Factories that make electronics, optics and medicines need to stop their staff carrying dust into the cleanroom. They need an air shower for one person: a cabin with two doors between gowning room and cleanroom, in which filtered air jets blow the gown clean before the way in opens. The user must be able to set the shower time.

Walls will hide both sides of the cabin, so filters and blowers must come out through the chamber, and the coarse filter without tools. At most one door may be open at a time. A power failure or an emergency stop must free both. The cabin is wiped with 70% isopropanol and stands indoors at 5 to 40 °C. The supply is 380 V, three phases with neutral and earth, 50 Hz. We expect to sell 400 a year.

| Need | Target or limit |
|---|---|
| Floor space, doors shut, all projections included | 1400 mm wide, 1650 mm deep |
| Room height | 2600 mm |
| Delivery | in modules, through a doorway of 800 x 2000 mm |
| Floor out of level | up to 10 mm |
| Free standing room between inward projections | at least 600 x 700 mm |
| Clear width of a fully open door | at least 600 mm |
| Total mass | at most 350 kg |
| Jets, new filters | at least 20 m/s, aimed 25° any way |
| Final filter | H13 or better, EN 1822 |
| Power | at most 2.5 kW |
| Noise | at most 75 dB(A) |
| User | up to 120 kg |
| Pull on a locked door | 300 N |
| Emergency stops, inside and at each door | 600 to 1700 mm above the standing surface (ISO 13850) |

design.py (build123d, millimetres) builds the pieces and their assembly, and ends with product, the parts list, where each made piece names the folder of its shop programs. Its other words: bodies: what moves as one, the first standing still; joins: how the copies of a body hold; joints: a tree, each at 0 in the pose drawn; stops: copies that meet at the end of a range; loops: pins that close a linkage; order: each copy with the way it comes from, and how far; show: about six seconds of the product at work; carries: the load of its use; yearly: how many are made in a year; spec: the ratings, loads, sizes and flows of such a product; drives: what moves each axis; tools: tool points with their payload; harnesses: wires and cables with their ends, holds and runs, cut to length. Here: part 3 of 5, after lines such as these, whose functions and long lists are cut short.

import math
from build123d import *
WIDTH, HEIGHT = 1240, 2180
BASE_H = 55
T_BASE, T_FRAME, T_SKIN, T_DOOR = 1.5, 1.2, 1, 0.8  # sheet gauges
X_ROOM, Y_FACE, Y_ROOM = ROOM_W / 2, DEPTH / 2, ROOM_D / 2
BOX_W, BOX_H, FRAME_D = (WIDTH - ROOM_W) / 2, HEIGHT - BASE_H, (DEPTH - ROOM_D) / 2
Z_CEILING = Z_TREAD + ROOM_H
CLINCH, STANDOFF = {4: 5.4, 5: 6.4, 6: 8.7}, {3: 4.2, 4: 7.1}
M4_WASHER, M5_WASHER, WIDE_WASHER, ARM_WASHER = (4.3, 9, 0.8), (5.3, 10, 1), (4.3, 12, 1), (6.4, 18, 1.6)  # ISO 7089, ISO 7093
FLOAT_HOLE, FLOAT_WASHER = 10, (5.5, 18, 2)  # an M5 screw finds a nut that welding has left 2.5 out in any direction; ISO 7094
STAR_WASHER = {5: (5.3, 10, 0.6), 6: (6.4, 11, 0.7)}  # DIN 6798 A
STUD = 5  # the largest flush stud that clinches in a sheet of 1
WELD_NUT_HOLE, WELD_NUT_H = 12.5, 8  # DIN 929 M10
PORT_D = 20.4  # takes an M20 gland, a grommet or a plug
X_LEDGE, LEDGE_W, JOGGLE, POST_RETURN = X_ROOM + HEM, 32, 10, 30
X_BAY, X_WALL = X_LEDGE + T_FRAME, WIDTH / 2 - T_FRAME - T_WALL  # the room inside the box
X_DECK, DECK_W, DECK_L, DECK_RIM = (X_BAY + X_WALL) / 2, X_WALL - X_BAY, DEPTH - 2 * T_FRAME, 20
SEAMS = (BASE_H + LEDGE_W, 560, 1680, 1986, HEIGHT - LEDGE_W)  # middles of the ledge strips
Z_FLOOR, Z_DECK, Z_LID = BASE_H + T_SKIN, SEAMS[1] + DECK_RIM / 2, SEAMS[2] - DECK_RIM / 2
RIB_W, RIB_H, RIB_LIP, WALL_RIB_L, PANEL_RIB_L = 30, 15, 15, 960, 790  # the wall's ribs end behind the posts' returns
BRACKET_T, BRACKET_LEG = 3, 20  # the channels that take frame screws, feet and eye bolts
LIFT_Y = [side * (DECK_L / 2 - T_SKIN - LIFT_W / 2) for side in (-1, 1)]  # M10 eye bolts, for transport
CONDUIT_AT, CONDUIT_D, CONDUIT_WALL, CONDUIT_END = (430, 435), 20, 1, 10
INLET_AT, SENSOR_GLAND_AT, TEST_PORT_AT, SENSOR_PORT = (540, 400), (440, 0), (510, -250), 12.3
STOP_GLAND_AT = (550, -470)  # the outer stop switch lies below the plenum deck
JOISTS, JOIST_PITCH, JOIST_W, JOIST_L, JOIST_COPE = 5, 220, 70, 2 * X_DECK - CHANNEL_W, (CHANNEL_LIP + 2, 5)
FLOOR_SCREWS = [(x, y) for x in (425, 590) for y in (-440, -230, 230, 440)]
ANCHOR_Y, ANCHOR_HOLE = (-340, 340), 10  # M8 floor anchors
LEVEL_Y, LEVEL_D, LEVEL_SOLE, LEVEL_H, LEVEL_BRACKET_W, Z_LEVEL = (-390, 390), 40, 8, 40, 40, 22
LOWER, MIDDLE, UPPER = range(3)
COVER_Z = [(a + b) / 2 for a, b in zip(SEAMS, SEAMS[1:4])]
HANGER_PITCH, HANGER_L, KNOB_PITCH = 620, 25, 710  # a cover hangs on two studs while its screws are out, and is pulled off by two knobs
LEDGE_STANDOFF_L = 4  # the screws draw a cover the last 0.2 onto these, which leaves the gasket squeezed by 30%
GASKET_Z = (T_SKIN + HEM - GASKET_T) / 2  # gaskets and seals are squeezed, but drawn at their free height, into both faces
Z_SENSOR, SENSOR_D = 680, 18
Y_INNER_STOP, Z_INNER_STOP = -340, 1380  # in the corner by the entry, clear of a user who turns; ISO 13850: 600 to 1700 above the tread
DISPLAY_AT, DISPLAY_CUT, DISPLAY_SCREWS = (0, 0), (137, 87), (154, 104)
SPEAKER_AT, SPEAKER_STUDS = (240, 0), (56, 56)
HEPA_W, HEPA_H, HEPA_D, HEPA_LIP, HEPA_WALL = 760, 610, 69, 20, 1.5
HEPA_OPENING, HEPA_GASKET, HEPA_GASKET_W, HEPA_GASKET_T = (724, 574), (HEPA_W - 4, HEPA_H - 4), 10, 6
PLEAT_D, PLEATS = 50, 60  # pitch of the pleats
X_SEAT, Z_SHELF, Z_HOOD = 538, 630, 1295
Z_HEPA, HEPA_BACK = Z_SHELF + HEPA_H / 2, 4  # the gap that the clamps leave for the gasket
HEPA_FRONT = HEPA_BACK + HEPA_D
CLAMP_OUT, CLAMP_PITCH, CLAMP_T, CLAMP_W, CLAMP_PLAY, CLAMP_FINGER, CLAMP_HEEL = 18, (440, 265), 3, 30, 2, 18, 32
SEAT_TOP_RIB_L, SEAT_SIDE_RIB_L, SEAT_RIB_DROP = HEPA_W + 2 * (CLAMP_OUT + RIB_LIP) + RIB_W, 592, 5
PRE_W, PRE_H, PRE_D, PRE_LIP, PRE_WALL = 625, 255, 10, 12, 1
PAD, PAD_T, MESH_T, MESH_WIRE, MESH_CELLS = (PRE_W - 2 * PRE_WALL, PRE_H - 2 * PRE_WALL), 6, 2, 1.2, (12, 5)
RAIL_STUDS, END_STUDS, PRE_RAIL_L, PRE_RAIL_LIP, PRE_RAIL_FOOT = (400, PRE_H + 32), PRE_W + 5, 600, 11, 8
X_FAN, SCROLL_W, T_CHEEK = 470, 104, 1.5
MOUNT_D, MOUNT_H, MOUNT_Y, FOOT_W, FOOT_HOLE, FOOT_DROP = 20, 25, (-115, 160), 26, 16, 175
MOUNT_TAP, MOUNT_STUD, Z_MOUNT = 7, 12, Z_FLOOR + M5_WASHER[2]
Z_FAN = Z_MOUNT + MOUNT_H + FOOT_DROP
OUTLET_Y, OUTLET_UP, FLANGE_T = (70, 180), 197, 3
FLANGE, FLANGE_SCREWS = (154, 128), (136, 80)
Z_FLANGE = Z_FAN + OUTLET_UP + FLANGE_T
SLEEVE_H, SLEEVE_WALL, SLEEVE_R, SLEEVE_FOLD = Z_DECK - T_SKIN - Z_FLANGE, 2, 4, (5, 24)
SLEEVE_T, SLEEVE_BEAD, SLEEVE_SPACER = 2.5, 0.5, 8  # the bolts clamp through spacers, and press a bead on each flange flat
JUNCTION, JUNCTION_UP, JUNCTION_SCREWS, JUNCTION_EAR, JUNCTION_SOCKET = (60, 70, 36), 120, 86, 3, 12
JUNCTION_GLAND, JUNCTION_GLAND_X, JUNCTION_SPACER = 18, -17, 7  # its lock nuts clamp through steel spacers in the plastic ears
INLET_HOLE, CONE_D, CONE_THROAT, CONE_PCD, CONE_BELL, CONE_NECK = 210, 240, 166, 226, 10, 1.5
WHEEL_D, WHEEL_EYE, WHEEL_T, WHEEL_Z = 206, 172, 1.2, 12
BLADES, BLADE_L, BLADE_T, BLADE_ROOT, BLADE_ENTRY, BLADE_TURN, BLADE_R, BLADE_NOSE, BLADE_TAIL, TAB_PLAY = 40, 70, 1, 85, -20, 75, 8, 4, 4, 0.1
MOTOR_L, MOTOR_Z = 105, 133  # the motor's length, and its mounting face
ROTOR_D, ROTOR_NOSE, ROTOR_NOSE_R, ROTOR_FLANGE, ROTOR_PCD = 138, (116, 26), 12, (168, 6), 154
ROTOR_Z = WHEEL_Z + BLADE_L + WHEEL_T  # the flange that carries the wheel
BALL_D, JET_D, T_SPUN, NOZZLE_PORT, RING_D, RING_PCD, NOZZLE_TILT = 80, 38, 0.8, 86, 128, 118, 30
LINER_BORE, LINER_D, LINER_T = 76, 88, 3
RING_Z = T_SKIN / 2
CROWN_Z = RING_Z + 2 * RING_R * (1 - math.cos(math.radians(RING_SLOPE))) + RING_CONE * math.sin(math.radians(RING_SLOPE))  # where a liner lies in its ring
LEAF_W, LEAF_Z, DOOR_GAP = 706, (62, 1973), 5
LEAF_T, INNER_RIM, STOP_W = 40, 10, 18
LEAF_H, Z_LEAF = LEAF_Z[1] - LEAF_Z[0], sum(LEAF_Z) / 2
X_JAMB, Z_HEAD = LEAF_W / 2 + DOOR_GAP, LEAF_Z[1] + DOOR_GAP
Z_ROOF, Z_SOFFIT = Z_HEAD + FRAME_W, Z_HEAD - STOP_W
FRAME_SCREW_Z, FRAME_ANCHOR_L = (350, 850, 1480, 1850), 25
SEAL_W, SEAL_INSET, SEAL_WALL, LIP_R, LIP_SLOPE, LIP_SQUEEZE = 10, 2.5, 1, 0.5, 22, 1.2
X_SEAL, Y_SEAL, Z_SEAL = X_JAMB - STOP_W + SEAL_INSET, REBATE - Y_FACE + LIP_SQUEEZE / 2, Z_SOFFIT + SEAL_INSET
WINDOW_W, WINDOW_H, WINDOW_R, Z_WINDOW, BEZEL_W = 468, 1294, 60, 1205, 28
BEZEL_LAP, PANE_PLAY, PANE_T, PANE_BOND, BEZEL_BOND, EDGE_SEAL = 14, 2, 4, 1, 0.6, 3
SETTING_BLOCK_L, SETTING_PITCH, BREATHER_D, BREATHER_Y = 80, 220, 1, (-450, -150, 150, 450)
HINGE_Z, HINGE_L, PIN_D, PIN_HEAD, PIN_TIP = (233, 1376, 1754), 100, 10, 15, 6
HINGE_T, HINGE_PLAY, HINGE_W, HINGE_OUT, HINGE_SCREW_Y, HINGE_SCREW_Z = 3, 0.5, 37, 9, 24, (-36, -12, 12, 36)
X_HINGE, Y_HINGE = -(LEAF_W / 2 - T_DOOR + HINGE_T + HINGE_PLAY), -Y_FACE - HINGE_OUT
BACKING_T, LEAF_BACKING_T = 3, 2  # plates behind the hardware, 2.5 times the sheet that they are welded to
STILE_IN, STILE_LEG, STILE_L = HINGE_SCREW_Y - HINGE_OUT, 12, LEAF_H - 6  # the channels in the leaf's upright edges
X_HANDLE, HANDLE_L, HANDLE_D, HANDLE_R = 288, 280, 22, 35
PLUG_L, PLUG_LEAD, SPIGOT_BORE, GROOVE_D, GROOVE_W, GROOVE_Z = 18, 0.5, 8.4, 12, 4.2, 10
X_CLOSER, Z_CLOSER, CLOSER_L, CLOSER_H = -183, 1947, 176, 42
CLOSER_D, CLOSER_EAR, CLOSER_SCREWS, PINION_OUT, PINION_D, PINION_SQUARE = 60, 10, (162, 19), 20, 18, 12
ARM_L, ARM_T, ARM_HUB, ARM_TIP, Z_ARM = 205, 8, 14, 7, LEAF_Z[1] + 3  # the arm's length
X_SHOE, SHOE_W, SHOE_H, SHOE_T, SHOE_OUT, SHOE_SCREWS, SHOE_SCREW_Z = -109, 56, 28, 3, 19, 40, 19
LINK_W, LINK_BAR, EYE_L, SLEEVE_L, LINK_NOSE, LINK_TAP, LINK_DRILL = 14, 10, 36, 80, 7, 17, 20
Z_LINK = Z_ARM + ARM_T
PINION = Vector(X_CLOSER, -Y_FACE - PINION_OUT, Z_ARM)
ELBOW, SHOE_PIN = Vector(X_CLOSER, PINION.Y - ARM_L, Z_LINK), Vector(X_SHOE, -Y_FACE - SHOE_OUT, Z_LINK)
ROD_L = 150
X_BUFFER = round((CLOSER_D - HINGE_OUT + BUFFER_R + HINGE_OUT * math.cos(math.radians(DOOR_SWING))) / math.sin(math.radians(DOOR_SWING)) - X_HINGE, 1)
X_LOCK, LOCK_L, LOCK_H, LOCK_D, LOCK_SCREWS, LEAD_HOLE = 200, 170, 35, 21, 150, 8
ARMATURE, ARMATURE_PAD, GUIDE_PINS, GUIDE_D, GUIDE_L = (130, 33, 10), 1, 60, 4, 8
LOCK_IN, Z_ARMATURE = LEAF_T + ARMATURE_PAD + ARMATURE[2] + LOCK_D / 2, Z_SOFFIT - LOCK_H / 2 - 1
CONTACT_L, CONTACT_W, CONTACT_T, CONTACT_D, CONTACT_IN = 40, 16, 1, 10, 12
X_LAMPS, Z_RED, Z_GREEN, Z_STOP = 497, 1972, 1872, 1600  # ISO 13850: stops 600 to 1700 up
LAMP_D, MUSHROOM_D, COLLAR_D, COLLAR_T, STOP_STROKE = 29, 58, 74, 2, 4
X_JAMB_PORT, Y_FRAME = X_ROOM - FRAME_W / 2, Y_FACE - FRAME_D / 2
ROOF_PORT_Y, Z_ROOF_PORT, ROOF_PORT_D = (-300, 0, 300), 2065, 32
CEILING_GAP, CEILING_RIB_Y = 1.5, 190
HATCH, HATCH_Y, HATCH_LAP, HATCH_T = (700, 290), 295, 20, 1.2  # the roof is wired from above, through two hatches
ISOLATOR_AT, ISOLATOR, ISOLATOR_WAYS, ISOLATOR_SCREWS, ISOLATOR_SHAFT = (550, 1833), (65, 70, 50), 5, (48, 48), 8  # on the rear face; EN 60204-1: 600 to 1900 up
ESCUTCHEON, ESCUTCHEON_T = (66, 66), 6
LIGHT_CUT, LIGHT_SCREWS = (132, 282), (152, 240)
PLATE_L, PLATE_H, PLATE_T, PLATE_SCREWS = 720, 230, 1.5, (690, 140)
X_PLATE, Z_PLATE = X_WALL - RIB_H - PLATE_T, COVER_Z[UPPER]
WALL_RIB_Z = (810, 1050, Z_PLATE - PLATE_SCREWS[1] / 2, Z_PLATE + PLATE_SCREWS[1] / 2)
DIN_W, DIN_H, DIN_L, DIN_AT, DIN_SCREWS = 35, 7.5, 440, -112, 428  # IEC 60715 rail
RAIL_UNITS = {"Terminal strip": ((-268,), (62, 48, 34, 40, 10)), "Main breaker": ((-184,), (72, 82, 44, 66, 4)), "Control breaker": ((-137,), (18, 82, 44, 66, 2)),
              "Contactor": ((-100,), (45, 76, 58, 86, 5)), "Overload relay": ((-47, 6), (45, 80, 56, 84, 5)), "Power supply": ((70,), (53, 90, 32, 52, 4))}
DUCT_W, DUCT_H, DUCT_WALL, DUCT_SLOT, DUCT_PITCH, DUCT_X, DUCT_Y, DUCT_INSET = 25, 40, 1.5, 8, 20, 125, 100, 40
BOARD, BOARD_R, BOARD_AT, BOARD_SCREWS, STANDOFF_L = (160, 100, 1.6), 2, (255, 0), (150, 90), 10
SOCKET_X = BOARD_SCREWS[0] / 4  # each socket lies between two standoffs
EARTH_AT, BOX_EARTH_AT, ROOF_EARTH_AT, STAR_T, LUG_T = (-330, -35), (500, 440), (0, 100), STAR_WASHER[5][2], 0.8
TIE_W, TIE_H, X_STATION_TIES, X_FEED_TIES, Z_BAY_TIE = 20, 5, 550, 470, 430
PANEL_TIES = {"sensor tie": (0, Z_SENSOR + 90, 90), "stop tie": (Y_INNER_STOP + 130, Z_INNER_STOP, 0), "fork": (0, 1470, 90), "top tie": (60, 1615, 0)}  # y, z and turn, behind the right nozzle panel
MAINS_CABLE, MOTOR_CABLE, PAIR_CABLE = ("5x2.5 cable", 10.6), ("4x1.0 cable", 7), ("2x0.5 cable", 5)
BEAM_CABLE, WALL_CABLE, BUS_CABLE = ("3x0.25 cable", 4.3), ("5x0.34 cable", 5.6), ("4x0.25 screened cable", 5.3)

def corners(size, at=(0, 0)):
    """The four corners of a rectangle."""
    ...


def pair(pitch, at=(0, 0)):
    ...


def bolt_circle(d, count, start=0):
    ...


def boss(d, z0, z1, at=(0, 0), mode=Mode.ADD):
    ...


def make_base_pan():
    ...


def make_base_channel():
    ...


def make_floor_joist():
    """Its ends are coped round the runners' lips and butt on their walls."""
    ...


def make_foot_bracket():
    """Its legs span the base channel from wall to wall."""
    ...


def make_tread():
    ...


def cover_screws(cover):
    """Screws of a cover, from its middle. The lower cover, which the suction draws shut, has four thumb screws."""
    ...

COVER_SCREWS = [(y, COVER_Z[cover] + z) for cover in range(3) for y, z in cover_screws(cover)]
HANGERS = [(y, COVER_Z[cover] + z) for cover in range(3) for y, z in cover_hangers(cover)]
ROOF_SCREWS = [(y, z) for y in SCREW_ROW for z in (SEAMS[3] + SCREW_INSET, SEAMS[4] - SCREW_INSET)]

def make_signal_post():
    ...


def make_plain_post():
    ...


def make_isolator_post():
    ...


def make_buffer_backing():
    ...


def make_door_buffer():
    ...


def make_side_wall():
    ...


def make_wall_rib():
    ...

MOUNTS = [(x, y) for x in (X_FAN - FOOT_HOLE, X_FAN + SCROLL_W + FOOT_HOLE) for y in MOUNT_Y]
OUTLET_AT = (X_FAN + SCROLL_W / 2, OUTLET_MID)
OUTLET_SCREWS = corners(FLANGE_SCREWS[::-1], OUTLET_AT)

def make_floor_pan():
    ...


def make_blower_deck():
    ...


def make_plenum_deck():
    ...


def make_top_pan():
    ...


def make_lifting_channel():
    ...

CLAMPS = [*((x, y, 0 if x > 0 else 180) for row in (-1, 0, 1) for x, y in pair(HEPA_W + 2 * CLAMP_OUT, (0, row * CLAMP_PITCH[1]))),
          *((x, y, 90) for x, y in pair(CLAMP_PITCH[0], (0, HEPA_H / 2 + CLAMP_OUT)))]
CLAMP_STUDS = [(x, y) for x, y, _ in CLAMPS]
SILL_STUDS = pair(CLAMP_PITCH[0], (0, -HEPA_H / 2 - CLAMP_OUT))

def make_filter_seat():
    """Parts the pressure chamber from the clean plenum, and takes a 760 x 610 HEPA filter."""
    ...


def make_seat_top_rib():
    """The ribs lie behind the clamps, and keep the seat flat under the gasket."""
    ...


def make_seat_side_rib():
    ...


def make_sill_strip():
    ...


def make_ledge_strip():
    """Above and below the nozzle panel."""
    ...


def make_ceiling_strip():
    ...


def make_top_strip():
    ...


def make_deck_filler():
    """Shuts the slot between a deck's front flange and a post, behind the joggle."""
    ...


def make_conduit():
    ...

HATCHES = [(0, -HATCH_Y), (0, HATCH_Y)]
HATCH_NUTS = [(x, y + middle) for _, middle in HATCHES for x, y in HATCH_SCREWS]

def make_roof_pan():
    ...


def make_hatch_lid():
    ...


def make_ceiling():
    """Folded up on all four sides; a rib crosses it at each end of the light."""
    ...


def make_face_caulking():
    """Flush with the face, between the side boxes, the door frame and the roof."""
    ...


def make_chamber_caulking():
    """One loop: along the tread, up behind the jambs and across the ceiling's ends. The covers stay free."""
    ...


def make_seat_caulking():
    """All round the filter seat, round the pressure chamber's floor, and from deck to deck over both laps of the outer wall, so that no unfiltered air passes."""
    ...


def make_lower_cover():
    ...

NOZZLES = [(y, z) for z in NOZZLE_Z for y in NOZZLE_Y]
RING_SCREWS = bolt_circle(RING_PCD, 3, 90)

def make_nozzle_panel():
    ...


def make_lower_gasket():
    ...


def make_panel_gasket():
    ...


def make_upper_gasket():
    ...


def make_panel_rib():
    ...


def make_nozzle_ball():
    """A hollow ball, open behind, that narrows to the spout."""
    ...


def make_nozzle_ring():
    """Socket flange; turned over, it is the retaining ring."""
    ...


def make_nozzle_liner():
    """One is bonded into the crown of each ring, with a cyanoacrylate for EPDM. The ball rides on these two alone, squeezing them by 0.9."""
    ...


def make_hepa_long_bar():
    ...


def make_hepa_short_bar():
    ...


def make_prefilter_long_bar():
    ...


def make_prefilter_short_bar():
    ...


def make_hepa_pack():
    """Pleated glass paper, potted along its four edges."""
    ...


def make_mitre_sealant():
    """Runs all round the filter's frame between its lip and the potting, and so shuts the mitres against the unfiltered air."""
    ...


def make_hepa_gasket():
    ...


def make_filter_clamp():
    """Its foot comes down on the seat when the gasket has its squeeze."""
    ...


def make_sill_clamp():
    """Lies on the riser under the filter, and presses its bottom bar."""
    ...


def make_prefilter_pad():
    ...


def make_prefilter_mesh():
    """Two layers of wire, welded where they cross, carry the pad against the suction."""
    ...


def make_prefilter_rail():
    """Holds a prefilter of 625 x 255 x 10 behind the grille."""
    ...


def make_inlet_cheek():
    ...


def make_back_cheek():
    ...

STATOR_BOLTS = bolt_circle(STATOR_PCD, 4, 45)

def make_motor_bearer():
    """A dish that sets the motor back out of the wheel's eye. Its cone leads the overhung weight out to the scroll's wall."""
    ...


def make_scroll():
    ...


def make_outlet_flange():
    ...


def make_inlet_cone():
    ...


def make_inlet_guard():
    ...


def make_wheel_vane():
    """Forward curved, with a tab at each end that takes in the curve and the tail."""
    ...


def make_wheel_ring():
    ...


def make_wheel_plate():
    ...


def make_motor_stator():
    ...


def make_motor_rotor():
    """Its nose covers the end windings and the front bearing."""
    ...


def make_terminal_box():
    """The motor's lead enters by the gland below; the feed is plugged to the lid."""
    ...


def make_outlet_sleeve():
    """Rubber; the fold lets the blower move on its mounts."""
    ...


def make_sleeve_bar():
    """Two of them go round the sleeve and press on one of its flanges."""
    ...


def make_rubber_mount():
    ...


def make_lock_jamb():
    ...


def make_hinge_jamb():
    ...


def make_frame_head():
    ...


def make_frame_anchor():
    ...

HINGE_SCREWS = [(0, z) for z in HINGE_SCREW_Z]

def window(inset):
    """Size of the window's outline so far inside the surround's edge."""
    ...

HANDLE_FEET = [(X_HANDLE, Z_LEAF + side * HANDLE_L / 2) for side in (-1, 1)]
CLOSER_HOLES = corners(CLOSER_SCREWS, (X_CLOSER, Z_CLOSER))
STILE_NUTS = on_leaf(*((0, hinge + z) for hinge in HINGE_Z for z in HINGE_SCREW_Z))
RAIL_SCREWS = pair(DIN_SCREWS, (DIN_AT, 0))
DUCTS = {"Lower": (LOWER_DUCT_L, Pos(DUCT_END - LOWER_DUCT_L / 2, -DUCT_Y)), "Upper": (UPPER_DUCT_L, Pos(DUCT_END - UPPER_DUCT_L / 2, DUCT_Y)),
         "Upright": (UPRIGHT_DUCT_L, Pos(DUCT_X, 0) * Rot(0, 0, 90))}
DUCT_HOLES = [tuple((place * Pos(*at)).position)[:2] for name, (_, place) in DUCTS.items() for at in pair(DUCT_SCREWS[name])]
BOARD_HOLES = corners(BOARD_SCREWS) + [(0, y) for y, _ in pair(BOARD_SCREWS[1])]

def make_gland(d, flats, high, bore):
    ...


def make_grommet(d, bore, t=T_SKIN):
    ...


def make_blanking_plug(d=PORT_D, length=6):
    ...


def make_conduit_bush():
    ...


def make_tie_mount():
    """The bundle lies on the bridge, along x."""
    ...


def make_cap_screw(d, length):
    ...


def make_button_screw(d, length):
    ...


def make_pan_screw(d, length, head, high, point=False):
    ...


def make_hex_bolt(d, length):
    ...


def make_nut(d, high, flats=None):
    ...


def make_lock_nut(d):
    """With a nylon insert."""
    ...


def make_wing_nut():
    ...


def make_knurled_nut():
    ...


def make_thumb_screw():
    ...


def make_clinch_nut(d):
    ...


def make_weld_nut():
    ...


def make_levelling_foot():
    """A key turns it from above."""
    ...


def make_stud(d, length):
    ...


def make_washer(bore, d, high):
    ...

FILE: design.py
def make_star_washer(d):
    """Its teeth bite into the sheet, under an earth lug or a screw's head."""
    bore, rim, t = STAR_WASHER[d]
    with BuildPart() as part:
        boss(rim, 0, t)
        Hole(bore / 2)
        with PolarLocations(rim / 2, 11):
            Box(2.4, 0.6, 4 * t, mode=Mode.SUBTRACT)
    return part.part


# ---------------------------------------------------------------- places

TURN, FLIP = Rot(0, 0, 180), Rot(0, 180, 0)


def front(x, z, inside=0):
    """On the entry face, or so far behind it, z toward the outside."""
    return Pos(x, inside - Y_FACE, z) * Plane.XZ.location


def rear(x, z, inside=0):
    """The same on the exit face."""
    return TURN * front(-x, z, inside)


def outward(x, y, z):
    """In the right side box, z toward the outer wall."""
    return Pos(x, y, z) * Plane.YZ.location


def inward(x, y, z):
    """The same, z toward the chamber."""
    return outward(x, y, z) * FLIP


def spread(place, points, z=0, turn=Location()):
    return [place * Pos(x, y, z) * turn for x, y in points]


def opposite(place, step):
    """Two places, turned 180 degrees about the middle of place."""
    return [place * step, place * TURN * step]


PLAN = Location()
FAN = outward(X_FAN, 0, Z_FAN)
SEAT = inward(X_SEAT, 0, Z_HEPA)
COVER = [outward(X_ROOM, 0, z) for z in COVER_Z]
PLATE = inward(X_PLATE, 0, Z_PLATE)
BALLS = [inward(X_ROOM + RING_Z, y, z) for y, z in NOZZLES]
KNUCKLES = [Pos(X_HINGE, Y_HINGE, z) for z in HINGE_Z]
LEAVES = KNUCKLES + [at * FLIP for at in KNUCKLES]  # on the door, then on the jamb
STILES = [outward(T_DOOR - LEAF_W / 2, STILE_IN - Y_FACE, Z_LEAF), inward(LEAF_W / 2 - T_DOOR, STILE_IN - Y_FACE, Z_LEAF)]
HINGE_PLATES = [at * FLIP * outward(HINGE_PLAY + HINGE_T, HINGE_SCREW_Y, 0) for at in KNUCKLES]
ANCHORS = [inward(X_ROOM, -Y_FRAME, z) for z in FRAME_SCREW_Z] + [outward(-X_ROOM, -Y_FRAME, z) for z in FRAME_SCREW_Z]
SHOE_PLATE = front(X_SHOE, Z_LINK - SHOE_T + SHOE_SCREW_Z, T_FRAME) * FLIP
LINK = Plane(ELBOW, x_dir=SHOE_PIN - ELBOW, z_dir=(0, 0, 1)).location
LINK_L = (SHOE_PIN - ELBOW).length
ROD_ENDS = (EYE_L - LINK_NOSE, LINK_L - SLEEVE_L + LINK_NOSE)
SHOE = Pos(X_SHOE, -Y_FACE, Z_LINK - SHOE_T)
LOCK = Pos(X_LOCK, LOCK_IN - Y_FACE, Z_SOFFIT)
GLAZING = front(0, Z_WINDOW, LEAF_T - PANE_T - PANE_BOND)
WINDOW_FACES = [front(0, Z_WINDOW), front(0, Z_WINDOW, LEAF_T) * FLIP]
INNER_HANDLE = front(X_HANDLE, Z_LEAF, LEAF_T) * FLIP
STRIKE = front(X_LOCK, Z_ARMATURE, LEAF_T) * FLIP
INNER_STOP = inward(X_ROOM, Y_INNER_STOP, Z_INNER_STOP)
BUFFER = rear(X_BUFFER, Z_CLOSER)
KNOBS = [at for cover in COVER for at in spread(cover, pair(KNOB_PITCH), turn=FLIP)]
STOPS = [front(X_LAMPS, Z_STOP), TURN * front(X_LAMPS, Z_STOP), INNER_STOP]
LIGHT = Pos(0, 0, Z_CEILING) * FLIP
PANEL_RIB_Z = [COVER_Z[MIDDLE] + z for _, z in cover_screws(MIDDLE)[2:5:2]]  # each between two screws
SLEEVE = Pos(*OUTLET_AT, Z_FLANGE) * Rot(0, 0, 90)
SLEEVE_ENDS = [SLEEVE, SLEEVE * Pos(0, 0, SLEEVE_H) * FLIP]
TERMINAL_BOX = Pos(OUTLET_AT[0], OUTLET_Y[1] + T_SKIN, Z_FAN + JUNCTION_UP) * TURN * Plane.XZ.location
BOX_EARS = [(0, y) for y, _ in pair(JUNCTION_SCREWS)]

# Tie mounts: what each is stuck to, and its place, with x along the bundle
UPRIGHT = Rot(0, 0, 90)
HINGE_POSTS = ["Isolator post-1", "Plain post-1"]  # of the right box and of the left
BOX_TIES = {
    "motor": (["Back cheek-1", "Back cheek-2"], FAN * Pos(160, 0, SCROLL_W + T_CHEEK)),
    **{name: (HINGE_POSTS, Pos(X_FEED_TIES, Y_FACE - T_FRAME, z) * Plane.XZ.location * UPRIGHT)
       for name, z in (("conduit", Z_LID + 170), ("bay", Z_BAY_TIE))},
    **{name: (["Signal post-1", "Signal post-2"], front(X_STATION_TIES, z + 60, T_FRAME) * FLIP * UPRIGHT) for name, z in (("red", Z_RED), ("green", Z_GREEN), ("stop", Z_GREEN - 100))},
}
TIES = {
    **{f"{side} {name}": (hosts[k], turn * place) for k, side, turn in ((0, "right", PLAN), (1, "left", TURN)) for name, (hosts, place) in BOX_TIES.items()},
    **{name: ("Mounting plate-1", PLATE * Pos(x, y) * UPRIGHT) for name, x, y in (
        ("right feed", -287, DUCT_Y), ("left feed", -255, DUCT_Y),
        *((name, *at) for name, at in zip(("wall", "cover", "exit", "entry"), corners((2 * SOCKET_X, 2 * DUCT_Y), BOARD_AT))))},
    "exit wall": ("Side wall-1", inward(X_WALL, -110, Z_ROOF_PORT)),
    **{f"roof {k}": ("Roof pan-1", turn * Pos(130, 100, HEIGHT - T_SKIN) * Rot(0, 0, 40) * FLIP) for k, turn in ((1, PLAN), (2, TURN))},
    "ceiling 1": ("Ceiling-1", Pos(200, 0, Z_CEILING + T_SKIN)),
    **{f"ceiling {k}": (f"Ceiling rib-{rib}", Pos(x, y, Z_CEILING + T_SKIN + RIB_H) * TURN)
       for k, (rib, x, y) in enumerate(((2, 20, CEILING_RIB_Y), (2, -120, CEILING_RIB_Y), (1, 290, -CEILING_RIB_Y)), 2)},
    **{f"{door} {name}": ("Ceiling-1", turn * Pos(x, -HATCH_Y, Z_CEILING + T_SKIN) * Rot(0, 0, -90))
       for door, turn in (("entry", PLAN), ("exit", TURN)) for name, x in (("lock", X_LOCK), ("contact", X_LOCK + 40))},
    **{f"rib {k}": (f"Panel rib-{k}", outward(X_ROOM + T_SKIN + RIB_H, 0, z) * UPRIGHT) for k, z in enumerate(PANEL_RIB_Z, 1)},
    **{name: ("Nozzle panel-1", outward(X_ROOM + T_SKIN, y, z) * Rot(0, 0, turn)) for name, (y, z, turn) in PANEL_TIES.items()},
    **{f"cover {k}": ("Control cover-1", COVER[UPPER] * Pos(x, -70, T_SKIN)) for k, x in enumerate((-300, -120, 150), 1)},
}

STRIPS = {"Sill strip": SEAMS[:1], "Ledge strip": SEAMS[1:3], "Ceiling strip": SEAMS[3:4], "Top strip": SEAMS[4:]}

# The right side box and the entry door set. Each has its twin, turned 180 degrees.
TWICE = {
    "Signal post": [Pos(X_ROOM, -Y_FACE, BASE_H)],
    "Door buffer": [BUFFER],
    "Buffer backing": [BUFFER * FLIP * Pos(0, 0, T_FRAME)],
    "Buffer nut": [BUFFER * FLIP * Pos(0, 0, T_FRAME + BRACKET_T)],
    "Side wall": [outward(X_WALL, 0, BASE_H + BOX_H / 2)],
    "Wall rib": [inward(X_WALL, 0, z) for z in WALL_RIB_Z],
    "Floor pan": [Pos(X_DECK, 0, BASE_H)],
    "Blower deck": [Pos(X_DECK, 0, Z_DECK)],
    "Plenum deck": [Pos(X_DECK, 0, Z_LID)],
    "Top pan": [Pos(X_DECK, 0, HEIGHT)],
    "Lifting channel": [Pos(X_DECK, y, HEIGHT - T_SKIN) * Rot(0, 0, 90) * FLIP for y in LIFT_Y],
    "Lifting nut": [Pos(X_DECK, y, HEIGHT - T_SKIN - BRACKET_T) * FLIP for y in LIFT_Y],
    "Lifting plug": [Pos(X_DECK, y, HEIGHT) for y in LIFT_Y],
    "Base channel": [Pos(X_DECK, 0, BASE_H - T_BASE) * FLIP],
    "Foot bracket": [Pos(X_DECK, y, Z_LEVEL) * Rot(0, 0, 90) for y in LEVEL_Y],
    "Foot nut": [Pos(X_DECK, y, Z_LEVEL) * FLIP for y in LEVEL_Y],
    "Levelling foot": [Pos(X_DECK, y) for y in LEVEL_Y],
    "Filter seat": [SEAT],
    "Seat caulking": [SEAT],
    "Seat top rib": [outward(X_SEAT + T_FRAME, 0, Z_HEPA + HEPA_H / 2 + CLAMP_OUT)],
    "Seat side rib": [outward(X_SEAT + T_FRAME, y, Z_HEPA - SEAT_RIB_DROP) * UPRIGHT for y, _ in pair(HEPA_W + 2 * CLAMP_OUT)],
    "Test plug": [Pos(*TEST_PORT_AT, Z_DECK - T_SKIN) * FLIP],
    **{name: [outward(X_LEDGE, 0, z) for z in seams] for name, seams in STRIPS.items()},
    "Deck filler": [Pos(X_BAY, 0, z) * side * Pos(0, -DECK_L / 2) for z in (SEAMS[1], SEAMS[2], HEIGHT - DECK_RIM / 2) for side in (PLAN, Rot(180, 0, 0))],
    "Conduit": [Pos(*CONDUIT_AT, Z_DECK - CONDUIT_END)],
    "Ledge standoff": [inward(X_BAY, y, z) for y, z in COVER_SCREWS],
    "Floor washer": spread(PLAN, FLOOR_SCREWS, Z_FLOOR),
    "Floor screw": spread(PLAN, FLOOR_SCREWS, Z_FLOOR + WIDE_WASHER[2]),
    "Anchor plug": [Pos(X_DECK, y, Z_FLOOR) for y in ANCHOR_Y + LEVEL_Y],
    "Roof nut": [inward(X_LEDGE - T_SKIN, y, z) for y, z in ROOF_SCREWS],
    "Roof washer": [outward(X_BAY, y, z) for y, z in ROOF_SCREWS],
    "Roof screw": [outward(X_BAY + WIDE_WASHER[2], y, z) for y, z in ROOF_SCREWS],
    "Roof grommet": [outward(X_LEDGE - T_SKIN, y, Z_ROOF_PORT) for y in ROOF_PORT_Y],
    "Head grommet": [Pos(x, -Y_FRAME, Z_ROOF + T_SKIN) * FLIP for x in (X_LOCK, X_JAMB_PORT)],
    "Conduit bush": [Pos(*CONDUIT_AT, Z_LID + CONDUIT_END), Pos(*CONDUIT_AT, Z_DECK - CONDUIT_END) * FLIP],
    "Stop gland": [Pos(*STOP_GLAND_AT, Z_LID + T_SKIN)],
    "Stop gland nut": [Pos(*STOP_GLAND_AT, Z_LID) * FLIP],
    "Box earth stud": [Pos(*BOX_EARTH_AT, Z_LID)],
    "Box earth washer": [Pos(*BOX_EARTH_AT, Z_LID + T_SKIN)],
    "Box earth nut": [Pos(*BOX_EARTH_AT, Z_LID + T_SKIN + STAR_T + LUG_T)],

    "Lower cover": [COVER[LOWER]],
    "Lower gasket": [COVER[LOWER] * Pos(0, 0, GASKET_Z)],
    "Nozzle panel": [COVER[MIDDLE]],
    "Panel gasket": [COVER[MIDDLE] * Pos(0, 0, GASKET_Z)],
    "Upper gasket": [COVER[UPPER] * Pos(0, 0, GASKET_Z)],
    "Panel rib": [outward(X_ROOM + T_SKIN, 0, z) for z in PANEL_RIB_Z],
    "Thumb screw": [inward(X_ROOM, y, z) for y, z in COVER_SCREWS if z < SEAMS[1]],
    "Cover washer": [inward(X_ROOM, y, z) for y, z in COVER_SCREWS if z > SEAMS[1]],
    "Cover screw": [inward(X_ROOM - WIDE_WASHER[2], y, z) for y, z in COVER_SCREWS if z > SEAMS[1]],
    "Hanger stud": [outward(X_ROOM, y, z) for y, z in HANGERS],
    "Knob stud": [at * Pos(0, 0, -T_SKIN) for at in KNOBS],
    "Cover knob": KNOBS,
    "Nozzle ball": BALLS,
    "Nozzle ring": [at * side * Pos(0, 0, RING_Z) for side in (PLAN, FLIP) for at in BALLS],
    "Nozzle liner": [at * side * Pos(0, 0, CROWN_Z - LINER_T) for side in (PLAN, FLIP) for at in BALLS],
    "Nozzle screw": [p for at in BALLS for p in spread(at, RING_SCREWS, RING_Z + T_SPUN)],
    "Nozzle nut": [p for at in BALLS for p in spread(at, RING_SCREWS, -RING_Z - T_SPUN, FLIP)],

    "HEPA long bar": opposite(SEAT, Pos(0, -HEPA_H / 2, HEPA_BACK)),
    "HEPA short bar": opposite(SEAT, Pos(HEPA_W / 2, 0, HEPA_BACK) * Rot(0, 0, 90)),
    "HEPA filter pack": [SEAT * Pos(0, 0, HEPA_BACK + (HEPA_D - PLEAT_D) / 2)],
    "HEPA gasket": [SEAT * Pos(0, 0, (HEPA_BACK - HEPA_GASKET_T) / 2)],
    "Mitre sealant": [SEAT * Pos(0, 0, HEPA_BACK)],
    "Sill clamp": spread(SEAT, SILL_STUDS, HEPA_FRONT),
    "Filter clamp": [SEAT * Pos(x, y) * Rot(0, 0, angle) for x, y, angle in CLAMPS],
    "Clamp stud": spread(SEAT, CLAMP_STUDS, -T_FRAME) + spread(SEAT, SILL_STUDS, HEPA_FRONT - T_FRAME),
    "Clamp nut": spread(SEAT, CLAMP_STUDS, CLAMP_T) + spread(SEAT, SILL_STUDS, HEPA_FRONT + CLAMP_T),
    "Prefilter long bar": opposite(COVER[LOWER], Pos(0, -PRE_H / 2, T_SKIN)),
    "Prefilter short bar": opposite(COVER[LOWER], Pos(PRE_W / 2, 0, T_SKIN) * Rot(0, 0, 90)),
    "Prefilter pad": [COVER[LOWER] * Pos(0, 0, T_SKIN + PRE_WALL)],
    "Prefilter mesh": [COVER[LOWER] * Pos(0, 0, T_SKIN + PRE_WALL + PAD_T)],
    "Prefilter rail": opposite(COVER[LOWER], Pos(0, RAIL_STUDS[1] / 2, T_SKIN)),
    "Rail stud": spread(COVER[LOWER], corners(RAIL_STUDS) + pair(END_STUDS)),
    "Wing nut": spread(COVER[LOWER], corners(RAIL_STUDS), 2 * T_SKIN),

    "Inlet cheek": [FAN],
    "Back cheek": [FAN * Pos(0, 0, SCROLL_W)],
    "Motor bearer": [FAN * Pos(0, 0, SCROLL_W + T_CHEEK)],
    "Scroll": [FAN],
    "Outlet flange": [Pos(*OUTLET_AT, Z_FLANGE - FLANGE_T) * Rot(0, 0, 90)],
    "Flange nut": spread(SLEEVE, corners(FLANGE_SCREWS), -FLANGE_T, FLIP),
    "Inlet cone": [FAN * Pos(0, 0, -T_CHEEK)],
    "Inlet guard": [FAN * Pos(0, 0, -2 * T_CHEEK - T_SKIN)],
    "Cone nut": spread(FAN, bolt_circle(CONE_PCD, 3), 0),
    "Cone screw": spread(FAN, bolt_circle(CONE_PCD, 3), -2 * T_CHEEK - T_SKIN, FLIP),
    "Motor terminal box": [TERMINAL_BOX],
    "Box stud": spread(TERMINAL_BOX, BOX_EARS, -T_SKIN),

    "Box spacer": spread(TERMINAL_BOX, BOX_EARS),
    "Box washer": spread(TERMINAL_BOX, BOX_EARS, JUNCTION_EAR),
    "Box nut": spread(TERMINAL_BOX, BOX_EARS, JUNCTION_EAR + M4_WASHER[2]),
    "Wheel ring": [FAN * Pos(0, 0, WHEEL_Z - WHEEL_T)],
    "Wheel plate": [FAN * Pos(0, 0, ROTOR_Z - WHEEL_T)],
    "Wheel vane": [FAN * Rot(0, 0, 360 * k / BLADES) * Pos(BLADE_ROOT, 0, WHEEL_Z) for k in range(BLADES)],
    "Wheel washer": spread(FAN, bolt_circle(ROTOR_PCD, 4), ROTOR_Z - WHEEL_T, FLIP),
    "Wheel screw": spread(FAN, bolt_circle(ROTOR_PCD, 4), ROTOR_Z - WHEEL_T - STAR_T, FLIP),
    "Motor stator": [FAN],
    "Motor rotor": [FAN],
    "Stator washer": spread(FAN, STATOR_BOLTS, MOTOR_Z + T_CHEEK),
    "Stator bolt": spread(FAN, STATOR_BOLTS, MOTOR_Z + T_CHEEK + STAR_WASHER[6][2]),
    "Mount washer": spread(PLAN, MOUNTS, Z_FLOOR),
    "Rubber mount": spread(PLAN, MOUNTS, Z_MOUNT),
    "Mount stud": spread(PLAN, MOUNTS, BASE_H),
    "Mount nut": spread(PLAN, MOUNTS, Z_MOUNT + MOUNT_H + T_CHEEK),
    "Outlet sleeve": [SLEEVE],
    "Sleeve spacer": [p for at in SLEEVE_ENDS for p in spread(at, corners(FLANGE_SCREWS))],
    "Sleeve bar": [bar for at in SLEEVE_ENDS for bar in opposite(at, Pos(0, 0, SLEEVE_T))],
    "Sleeve bolt": [bolt for at in SLEEVE_ENDS for bolt in spread(at, corners(FLANGE_SCREWS), SLEEVE_T + FLANGE_T)],
    "Deck nut": spread(PLAN, OUTLET_SCREWS, Z_DECK),

    "Lock jamb": [Pos(X_ROOM, -Y_FACE, BASE_H)],
    "Hinge jamb": [Pos(-X_ROOM, -Y_FACE, BASE_H)],
    "Frame head": [Pos(0, -Y_FACE, Z_ROOF)],
    "Frame anchor": ANCHORS,
    "Anchor nut": [at * Pos(0, 0, BRACKET_T) for at in ANCHORS],
    "Frame washer": [outward(X_ROOM + T_FRAME, y, z) for y in (-Y_FRAME, Y_FRAME) for z in FRAME_SCREW_Z],
    "Frame screw": [outward(X_ROOM + T_FRAME + FLOAT_WASHER[2], y, z) for y in (-Y_FRAME, Y_FRAME) for z in FRAME_SCREW_Z],
    "Shoe backing": [SHOE_PLATE],
    "Shoe nut": spread(SHOE_PLATE, pair(SHOE_SCREWS), BACKING_T),
    "Lock backing": [LOCK * Pos(0, 0, T_FRAME)],
    "Hinge backing": HINGE_PLATES,
    "Hinge nut": [p for at in HINGE_PLATES for p in spread(at, HINGE_SCREWS, BACKING_T)],
    "Face caulking": [Pos(0, -Y_FACE, BASE_H)],
    "Jamb seal": [Pos(0, Y_SEAL, (Z_SEAL + BASE_H) / 2) * side * Pos(X_SEAL, 0) * Rot(180, 0, 0) for side in (PLAN, FLIP)],
    "Head seal": [Plane((0, Y_SEAL, Z_SEAL), x_dir=(0, 0, 1), z_dir=(1, 0, 0)).location],

    "Door outer skin": [front(0, Z_LEAF)],
    "Door inner skin": [front(0, Z_LEAF, LEAF_T)],
    "Rim adhesive": [front(0, Z_LEAF, LEAF_T)],
    "Door stile": STILES,
    "Stile nut": spread(STILES[0], STILE_NUTS, T_FRAME),
    "Door core": [front(0, Z_LEAF, LEAF_T - T_DOOR)],
    "Pane": [at * Pos(0, 0, -PANE_T) for at in WINDOW_FACES],
    "Bezel bed": WINDOW_FACES,
    "Window bezel": [at * Pos(0, 0, BEZEL_BOND) for at in WINDOW_FACES],
    "Window spacer": [GLAZING],
    "Edge sealant": [GLAZING],
    "Setting block": spread(PLAN, pair(SETTING_PITCH, (0, LEAF_T / 2 - Y_FACE)), Z_WINDOW - window(BEZEL_LAP)[1] / 2),
    "Door sweep": [Pos(0, LEAF_T - SEAL_W - Y_FACE, LEAF_Z[0] + LIP_SQUEEZE / 3)],
    "Hinge leaf": LEAVES,
    "Hinge screw": [at * inward(HINGE_PLAY, HINGE_SCREW_Y, z) for at in LEAVES for z in HINGE_SCREW_Z],
    "Hinge pin": [at * Pos(0, 0, HINGE_L / 2) for at in KNUCKLES],
    "Hinge washer": [at * Pos(0, 0, -HINGE_PLAY) for at in KNUCKLES],
    "Outer handle": [front(X_HANDLE, Z_LEAF)],
    "Inner handle": [INNER_HANDLE],
    "Handle plug": [front(x, z) for x, z in HANDLE_FEET],
    "Handle spigot": [front(x, z, LEAF_T) * FLIP for x, z in HANDLE_FEET],
    "Handle spacer": [front(x, z, T_DOOR) * FLIP for x, z in HANDLE_FEET],
    "Handle bolt": [front(x, z, LEAF_T + PLUG_L) * FLIP for x, z in HANDLE_FEET],
    "Handle set screw": [INNER_HANDLE * outward(HANDLE_D / 2, y, GROOVE_Z) for y, _ in pair(HANDLE_L)],

    "Closer backing": [front(X_CLOSER, Z_CLOSER, T_DOOR) * FLIP],
    "Closer nut": [front(x, z, T_DOOR + LEAF_BACKING_T) * FLIP for x, z in CLOSER_HOLES],
    "Closer body": [front(X_CLOSER, Z_CLOSER)],
    "Closer pinion": [Pos(PINION)],
    "Closer screw": [front(x, z, -CLOSER_EAR) for x, z in CLOSER_HOLES],
    "Closer arm": [Pos(PINION) * Rot(0, 0, -90)],
    "Arm washer": [Pos(PINION) * Pos(0, 0, ARM_T)],
    "Arm screw": [Pos(PINION) * Pos(0, 0, ARM_T + ARM_WASHER[2])],
    "Link eye": [LINK],
    "Link sleeve": [LINK * Pos(LINK_L, 0) * TURN],
    "Link rod": [LINK * outward((sum(ROD_ENDS) + ROD_L) / 2, 0, LINK_BAR / 2)],
    "Link nut": [LINK * outward(ROD_ENDS[0], 0, LINK_BAR / 2), LINK * inward(ROD_ENDS[1], 0, LINK_BAR / 2)],
    "Pivot screw": [Pos(ELBOW), Pos(SHOE_PIN)],
    "Pivot nut": [Pos(SHOE_PIN) * Pos(0, 0, -SHOE_T) * FLIP],
    "Closer shoe": [SHOE],
    "Shoe screw": [front(x, z, -SHOE_T) for x, z in pair(SHOE_SCREWS, (X_SHOE, Z_LINK - SHOE_T + SHOE_SCREW_Z))],

    "Door lock": [LOCK],
    "Lock grommet": [LOCK * Pos(0, 0, T_FRAME) * FLIP],
    "Lock screw": spread(LOCK, pair(LOCK_SCREWS), -LOCK_H, FLIP),
    "Armature backing": [front(X_LOCK, Z_ARMATURE, LEAF_T - T_DOOR) * Rot(0, 0, 90)],
    "Armature nut": [front(X_LOCK, Z_ARMATURE, LEAF_T - T_DOOR - LEAF_BACKING_T)],
    "Armature pad": [STRIKE],
    "Armature": [STRIKE * Pos(0, 0, ARMATURE_PAD)],
    "Armature screw": [STRIKE * Pos(0, 0, ARMATURE_PAD + ARMATURE[2])],
    "Door contact": [inward(X_JAMB, CONTACT_IN - Y_FACE, Z_LEAF)],
    "Contact magnet": [outward(LEAF_W / 2, CONTACT_IN - Y_FACE, Z_LEAF)],
    "Red lamp": [front(X_LAMPS, Z_RED)],
    "Green lamp": [front(X_LAMPS, Z_GREEN)],
    "Lamp nut": [front(X_LAMPS, z, T_FRAME) * FLIP for z in (Z_RED, Z_GREEN)],
}

ONCE = {
    "Base pan": [Pos(0, 0, BASE_H)],
    "Floor joist": [Pos(0, (k - JOISTS // 2) * JOIST_PITCH, BASE_H - T_BASE) * FLIP for k in range(JOISTS)],
    "Isolator post": [Pos(X_ROOM, Y_FACE, BASE_H)],
    "Plain post": [TURN * Pos(X_ROOM, Y_FACE, BASE_H)],
    "Tread": [Pos(0, 0, BASE_H)],
    "Chamber caulking": [Pos(0, 0, BASE_H)],
    "Roof pan": [Pos(0, 0, Z_ROOF)],
    "Ceiling": [Pos(0, 0, Z_CEILING)],
    "Ceiling rib": [Pos(0, side * CEILING_RIB_Y, Z_CEILING + T_SKIN) for side in (-1, 1)],
    "Hatch lid": spread(PLAN, HATCHES, HEIGHT),
    "Hatch nut": spread(PLAN, HATCH_NUTS, HEIGHT - T_SKIN, FLIP),
    "Hatch screw": spread(PLAN, HATCH_NUTS, HEIGHT + HATCH_T),
    "Roof earth stud": [Pos(*ROOF_EARTH_AT, HEIGHT) * FLIP],
    "Roof earth washer": [Pos(*ROOF_EARTH_AT, HEIGHT - T_SKIN) * FLIP],
    "Roof earth nut": [Pos(*ROOF_EARTH_AT, HEIGHT - T_SKIN - STAR_T - LUG_T) * FLIP],
    "Ceiling light": [LIGHT],
    "Ceiling nut": spread(LIGHT, corners(LIGHT_SCREWS), -T_SKIN, FLIP),
    "Ceiling screw": spread(LIGHT, corners(LIGHT_SCREWS), 5),
    "Mains gland": [Pos(*INLET_AT, HEIGHT)],
    "Mains gland nut": [Pos(*INLET_AT, HEIGHT - T_SKIN) * FLIP],
    "Top plug": [TURN * Pos(*INLET_AT, HEIGHT)],
    "Isolator": [rear(*ISOLATOR_AT, T_FRAME) * FLIP],
    "Isolator escutcheon": [rear(*ISOLATOR_AT)],
    "Isolator knob": [rear(*ISOLATOR_AT)],
    "Isolator screw": spread(rear(*ISOLATOR_AT), corners(ISOLATOR_SCREWS), ESCUTCHEON_T),
    "Deck gland": [Pos(*SENSOR_GLAND_AT, Z_LID + T_SKIN)],
    "Deck gland nut": [Pos(*SENSOR_GLAND_AT, Z_LID) * FLIP],
    "Deck plug": [TURN * Pos(*SENSOR_GLAND_AT, Z_LID) * FLIP],
    "Tie mount": [place for _, place in TIES.values()],

    "Control cover": [COVER[UPPER]],
    "Upper cover": [TURN * COVER[UPPER]],
    "Touch panel": [COVER[UPPER] * Pos(*DISPLAY_AT) * FLIP],
    "Bezel nut": spread(COVER[UPPER], corners(DISPLAY_SCREWS, DISPLAY_AT), T_SKIN),
    "Bezel screw": spread(COVER[UPPER], corners(DISPLAY_SCREWS, DISPLAY_AT), -5, FLIP),
    "Speaker": [COVER[UPPER] * Pos(*SPEAKER_AT, T_SKIN)],
    "Speaker stud": spread(COVER[UPPER], corners(SPEAKER_STUDS, SPEAKER_AT)),
    "Speaker nut": spread(COVER[UPPER], corners(SPEAKER_STUDS, SPEAKER_AT), T_SKIN + 2),
    "Stop collar": STOPS,
    "Stop switch": [at * Pos(0, 0, COLLAR_T) for at in STOPS],
    "Stop button": [at * Pos(0, 0, COLLAR_T) for at in STOPS],
    "Stop nut": [at * Pos(0, 0, -t) * FLIP for at, t in zip(STOPS, (T_FRAME, T_FRAME, T_SKIN))],
    "Panel plug": [TURN * INNER_STOP],
    "Beam sensor": [inward(X_ROOM, 0, Z_SENSOR)],
    "Sensor nut": [outward(X_ROOM + T_SKIN, 0, Z_SENSOR)],
    "Reflector": [TURN * inward(X_ROOM, 0, Z_SENSOR)],

    "Mounting plate": [PLATE],
    "Plate nut": spread(PLATE, corners(PLATE_SCREWS), -PLATE_T - T_SKIN, FLIP),
    "Plate washer": spread(PLATE, corners(PLATE_SCREWS)),
    "Plate screw": spread(PLATE, corners(PLATE_SCREWS), FLOAT_WASHER[2]),
    "DIN rail": [PLATE * Pos(DIN_AT, 0)],
    "Rail screw": spread(PLATE, RAIL_SCREWS, 1) + spread(PLATE, DUCT_HOLES, DUCT_WALL),
    **{name: [PLATE * Pos(x, 0, DIN_H) for x in along] for name, (along, _) in RAIL_UNITS.items()},
    **{f"{name} duct": [PLATE * place] for name, (_, place) in DUCTS.items()},
    **{f"{name} duct lid": [PLATE * place * Pos(0, 0, DUCT_H)] for name, (_, place) in DUCTS.items()},
    "Control board": [PLATE * Pos(*BOARD_AT, STANDOFF_L - PLATE_T)],
    "Standoff": spread(PLATE * Pos(*BOARD_AT), BOARD_HOLES, -PLATE_T),
    "Board screw": spread(PLATE * Pos(*BOARD_AT), BOARD_HOLES, STANDOFF_L - PLATE_T + BOARD[2]),
    "Earth stud": [PLATE * Pos(*EARTH_AT, -PLATE_T)],
    "Earth washer": [PLATE * Pos(*EARTH_AT)],
    "Earth nut": [PLATE * Pos(*EARTH_AT, STAR_T + LUG_T)],
}

PLACES = {**{name: places + [TURN * at for at in places] for name, places in TWICE.items()}, **ONCE}


def placed(name, piece):
    return [at * piece for at in PLACES[name]]


if __name__ == "__main__":
    tapping_screw = make_pan_screw(4.2, 9.5, 8, 3.5, point=True)
    assembly = Compound(children=[
        *placed("Base pan", make_base_pan()),  # Base pan
        *placed("Base channel", make_base_channel()),  # Base channel
        *placed("Floor joist", make_floor_joist()),  # Floor joist
        *placed("Foot bracket", make_foot_bracket()),  # Foot bracket
        *placed("Foot nut", make_weld_nut()),  # Foot nut
        *placed("Levelling foot", make_levelling_foot()),  # Levelling foot
        *placed("Tread", make_tread()),  # Tread
        *placed("Roof pan", make_roof_pan()),  # Roof pan
        *placed("Ceiling", make_ceiling()),  # Ceiling
        *placed("Ceiling rib", make_panel_rib()),  # Ceiling rib
        *placed("Hatch lid", make_hatch_lid()),  # Hatch lid
        *placed("Hatch nut", make_clinch_nut(4)),  # Hatch nut
        *placed("Hatch screw", make_button_screw(4, 10)),  # Hatch screw
        *placed("Roof earth stud", make_stud(5, 16)),  # Roof earth stud
        *placed("Roof earth washer", make_star_washer(5)),  # Roof earth washer
        *placed("Roof earth nut", make_nut(5, 4.7)),  # Roof earth nut
        *placed("Face caulking", make_face_caulking()),  # Face caulking
        *placed("Chamber caulking", make_chamber_caulking()),  # Chamber caulking
        *placed("Signal post", make_signal_post()),  # Signal post
        *placed("Plain post", make_plain_post()),  # Plain post
        *placed("Isolator post", make_isolator_post()),  # Isolator post
        *placed("Buffer backing", make_buffer_backing()),  # Buffer backing
        *placed("Door buffer", make_door_buffer()),  # Door buffer
        *placed("Buffer nut", make_lock_nut(6)),  # Buffer nut
        *placed("Side wall", make_side_wall()),  # Side wall
        *placed("Wall rib", make_wall_rib()),  # Wall rib
        *placed("Floor pan", make_floor_pan()),  # Floor pan
        *placed("Blower deck", make_blower_deck()),  # Blower deck
        *placed("Plenum deck", make_plenum_deck()),  # Plenum deck
        *placed("Top pan", make_top_pan()),  # Top pan
        *placed("Lifting channel", make_lifting_channel()),  # Lifting channel
        *placed("Lifting nut", make_weld_nut()),  # Lifting nut
        *placed("Lifting plug", make_blanking_plug(WELD_NUT_HOLE, 2.5)),  # Lifting plug
        *placed("Filter seat", make_filter_seat()),  # Filter seat
        *placed("Seat caulking", make_seat_caulking()),  # Seat caulking
        *placed("Seat top rib", make_seat_top_rib()),  # Seat top rib
        *placed("Seat side rib", make_seat_side_rib()),  # Seat side rib
        *placed("Test plug", make_blanking_plug(SENSOR_PORT)),  # Test plug
        *placed("Sill strip", make_sill_strip()),  # Sill strip
        *placed("Ledge strip", make_ledge_strip()),  # Ledge strip
        *placed("Ceiling strip", make_ceiling_strip()),  # Ceiling strip
        *placed("Top strip", make_top_strip()),  # Top strip
        *placed("Deck filler", make_deck_filler()),  # Deck filler
        *placed("Conduit", make_conduit()),  # Conduit
        *placed("Ledge standoff", make_washer(4, STANDOFF[4], LEDGE_STANDOFF_L)),  # Ledge standoff
        *placed("Floor screw", tapping_screw),  # Floor screw
        *placed("Floor washer", make_washer(*WIDE_WASHER)),  # Floor washer
        *placed("Anchor plug", make_blanking_plug()),  # Anchor plug
        *placed("Roof nut", make_clinch_nut(4)),  # Roof nut
        *placed("Roof screw", make_button_screw(4, 10)),  # Roof screw
        *placed("Roof washer", make_washer(*WIDE_WASHER)),  # Roof washer
        *placed("Roof grommet", make_grommet(ROOF_PORT_D, 26)),  # Roof grommet
        *placed("Head grommet", make_grommet(PORT_D, 15)),  # Head grommet
        *placed("Conduit bush", make_conduit_bush()),  # Conduit bush
        *placed("Tie mount", make_tie_mount()),  # Tie mount
        *placed("Deck plug", make_blanking_plug(SENSOR_PORT)),  # Deck plug
        *placed("Deck gland", make_gland(12, 15, 22, WALL_CABLE[1])),  # Deck gland
        *placed("Deck gland nut", make_nut(12, 6, 18)),  # Deck gland nut
        *placed("Stop gland", make_gland(12, 15, 22, PAIR_CABLE[1])),  # Stop gland
        *placed("Stop gland nut", make_nut(12, 6, 18)),  # Stop gland nut
        *placed("Box earth stud", make_stud(5, 16)),  # Box earth stud
        *placed("Box earth washer", make_star_washer(5)),  # Box earth washer
        *placed("Box earth nut", make_nut(5, 4.7)),  # Box earth nut
        *placed("Lower cover", make_lower_cover()),  # Lower cover
        *placed("Lower gasket", make_lower_gasket()),  # Lower gasket
        *placed("Nozzle panel", make_nozzle_panel()),  # Nozzle panel
        *placed("Panel gasket", make_panel_gasket()),  # Panel gasket
        *placed("Upper gasket", make_upper_gasket()),  # Upper gasket
        *placed("Panel rib", make_panel_rib()),  # Panel rib
        *placed("Cover washer", make_washer(*WIDE_WASHER)),  # Cover washer
        *placed("Cover screw", make_button_screw(4, 10)),  # Cover screw
        *placed("Thumb screw", make_thumb_screw()),  # Thumb screw
        *placed("Hanger stud", make_stud(STUD, HANGER_L)),  # Hanger stud
        *placed("Knob stud", make_stud(STUD, 12)),  # Knob stud
        *placed("Cover knob", make_knurled_nut()),  # Cover knob
        *placed("Nozzle ball", make_nozzle_ball()),  # Nozzle ball
        *placed("Nozzle ring", make_nozzle_ring()),  # Nozzle ring
        *placed("Nozzle liner", make_nozzle_liner()),  # Nozzle liner
        *placed("Nozzle screw", make_button_screw(4, 10)),  # Nozzle screw
        *placed("Nozzle nut", make_lock_nut(4)),  # Nozzle nut
        *placed("HEPA long bar", make_hepa_long_bar()),  # HEPA long bar
        *placed("HEPA short bar", make_hepa_short_bar()),  # HEPA short bar
        *placed("HEPA filter pack", make_hepa_pack()),  # HEPA filter pack
        *placed("HEPA gasket", make_hepa_gasket()),  # HEPA gasket
        *placed("Mitre sealant", make_mitre_sealant()),  # Mitre sealant
        *placed("Filter clamp", make_filter_clamp()),  # Filter clamp
        *placed("Sill clamp", make_sill_clamp()),  # Sill clamp
        *placed("Clamp stud", make_stud(STUD, 16)),  # Clamp stud
        *placed("Clamp nut", make_nut(STUD, 4.7)),  # Clamp nut
        *placed("Prefilter long bar", make_prefilter_long_bar()),  # Prefilter long bar
        *placed("Prefilter short bar", make_prefilter_short_bar()),  # Prefilter short bar
        *placed("Prefilter pad", make_prefilter_pad()),  # Prefilter pad
        *placed("Prefilter mesh", make_prefilter_mesh()),  # Prefilter mesh
        *placed("Prefilter rail", make_prefilter_rail()),  # Prefilter rail
        *placed("Rail stud", make_stud(4, 10)),  # Rail stud
        *placed("Wing nut", make_wing_nut()),  # Wing nut
        *placed("Inlet cheek", make_inlet_cheek()),  # Inlet cheek
        *placed("Back cheek", make_back_cheek()),  # Back cheek
        *placed("Motor bearer", make_motor_bearer()),  # Motor bearer
        *placed("Scroll", make_scroll()),  # Scroll
        *placed("Outlet flange", make_outlet_flange()),  # Outlet flange
        *placed("Flange nut", make_clinch_nut(5)),  # Flange nut
        *placed("Inlet cone", make_inlet_cone()),  # Inlet cone
        *placed("Inlet guard", make_inlet_guard()),  # Inlet guard
        *placed("Cone nut", make_clinch_nut(4)),  # Cone nut
        *placed("Cone screw", make_button_screw(4, 8)),  # Cone screw
        *placed("Wheel ring", make_wheel_ring()),  # Wheel ring
        *placed("Wheel plate", make_wheel_plate()),  # Wheel plate
        *placed("Wheel vane", make_wheel_vane()),  # Wheel vane
        *placed("Wheel screw", make_cap_screw(5, 8)),  # Wheel screw
        *placed("Wheel washer", make_star_washer(5)),  # Wheel washer
        *placed("Motor stator", make_motor_stator()),  # Motor stator
        *placed("Motor rotor", make_motor_rotor()),  # Motor rotor
        *placed("Stator bolt", make_hex_bolt(6, 12)),  # Stator bolt
        *placed("Stator washer", make_star_washer(6)),  # Stator washer
        *placed("Motor terminal box", make_terminal_box()),  # Motor terminal box
        *placed("Box stud", make_stud(4, 12)),  # Box stud
        *placed("Box spacer", make_washer(M4_WASHER[0], JUNCTION_SPACER, JUNCTION_EAR)),  # Box spacer
        *placed("Box washer", make_washer(*M4_WASHER)),  # Box washer
        *placed("Box nut", make_lock_nut(4)),  # Box nut
        *placed("Rubber mount", make_rubber_mount()),  # Rubber mount
        *placed("Mount stud", make_stud(STUD, 8)),  # Mount stud
        *placed("Mount washer", make_washer(*M5_WASHER)),  # Mount washer
        *placed("Mount nut", make_lock_nut(STUD)),  # Mount nut
        *placed("Outlet sleeve", make_outlet_sleeve()),  # Outlet sleeve
        *placed("Sleeve spacer", make_washer(5.3, SLEEVE_SPACER, SLEEVE_T)),  # Sleeve spacer
        *placed("Sleeve bar", make_sleeve_bar()),  # Sleeve bar
        *placed("Sleeve bolt", make_hex_bolt(5, 12)),  # Sleeve bolt
        *placed("Deck nut", make_clinch_nut(5)),  # Deck nut
        *placed("Lock jamb", make_lock_jamb()),  # Lock jamb
        *placed("Hinge jamb", make_hinge_jamb()),  # Hinge jamb
        *placed("Frame head", make_frame_head()),  # Frame head
        *placed("Frame anchor", make_frame_anchor()),  # Frame anchor
        *placed("Anchor nut", make_clinch_nut(5)),  # Anchor nut
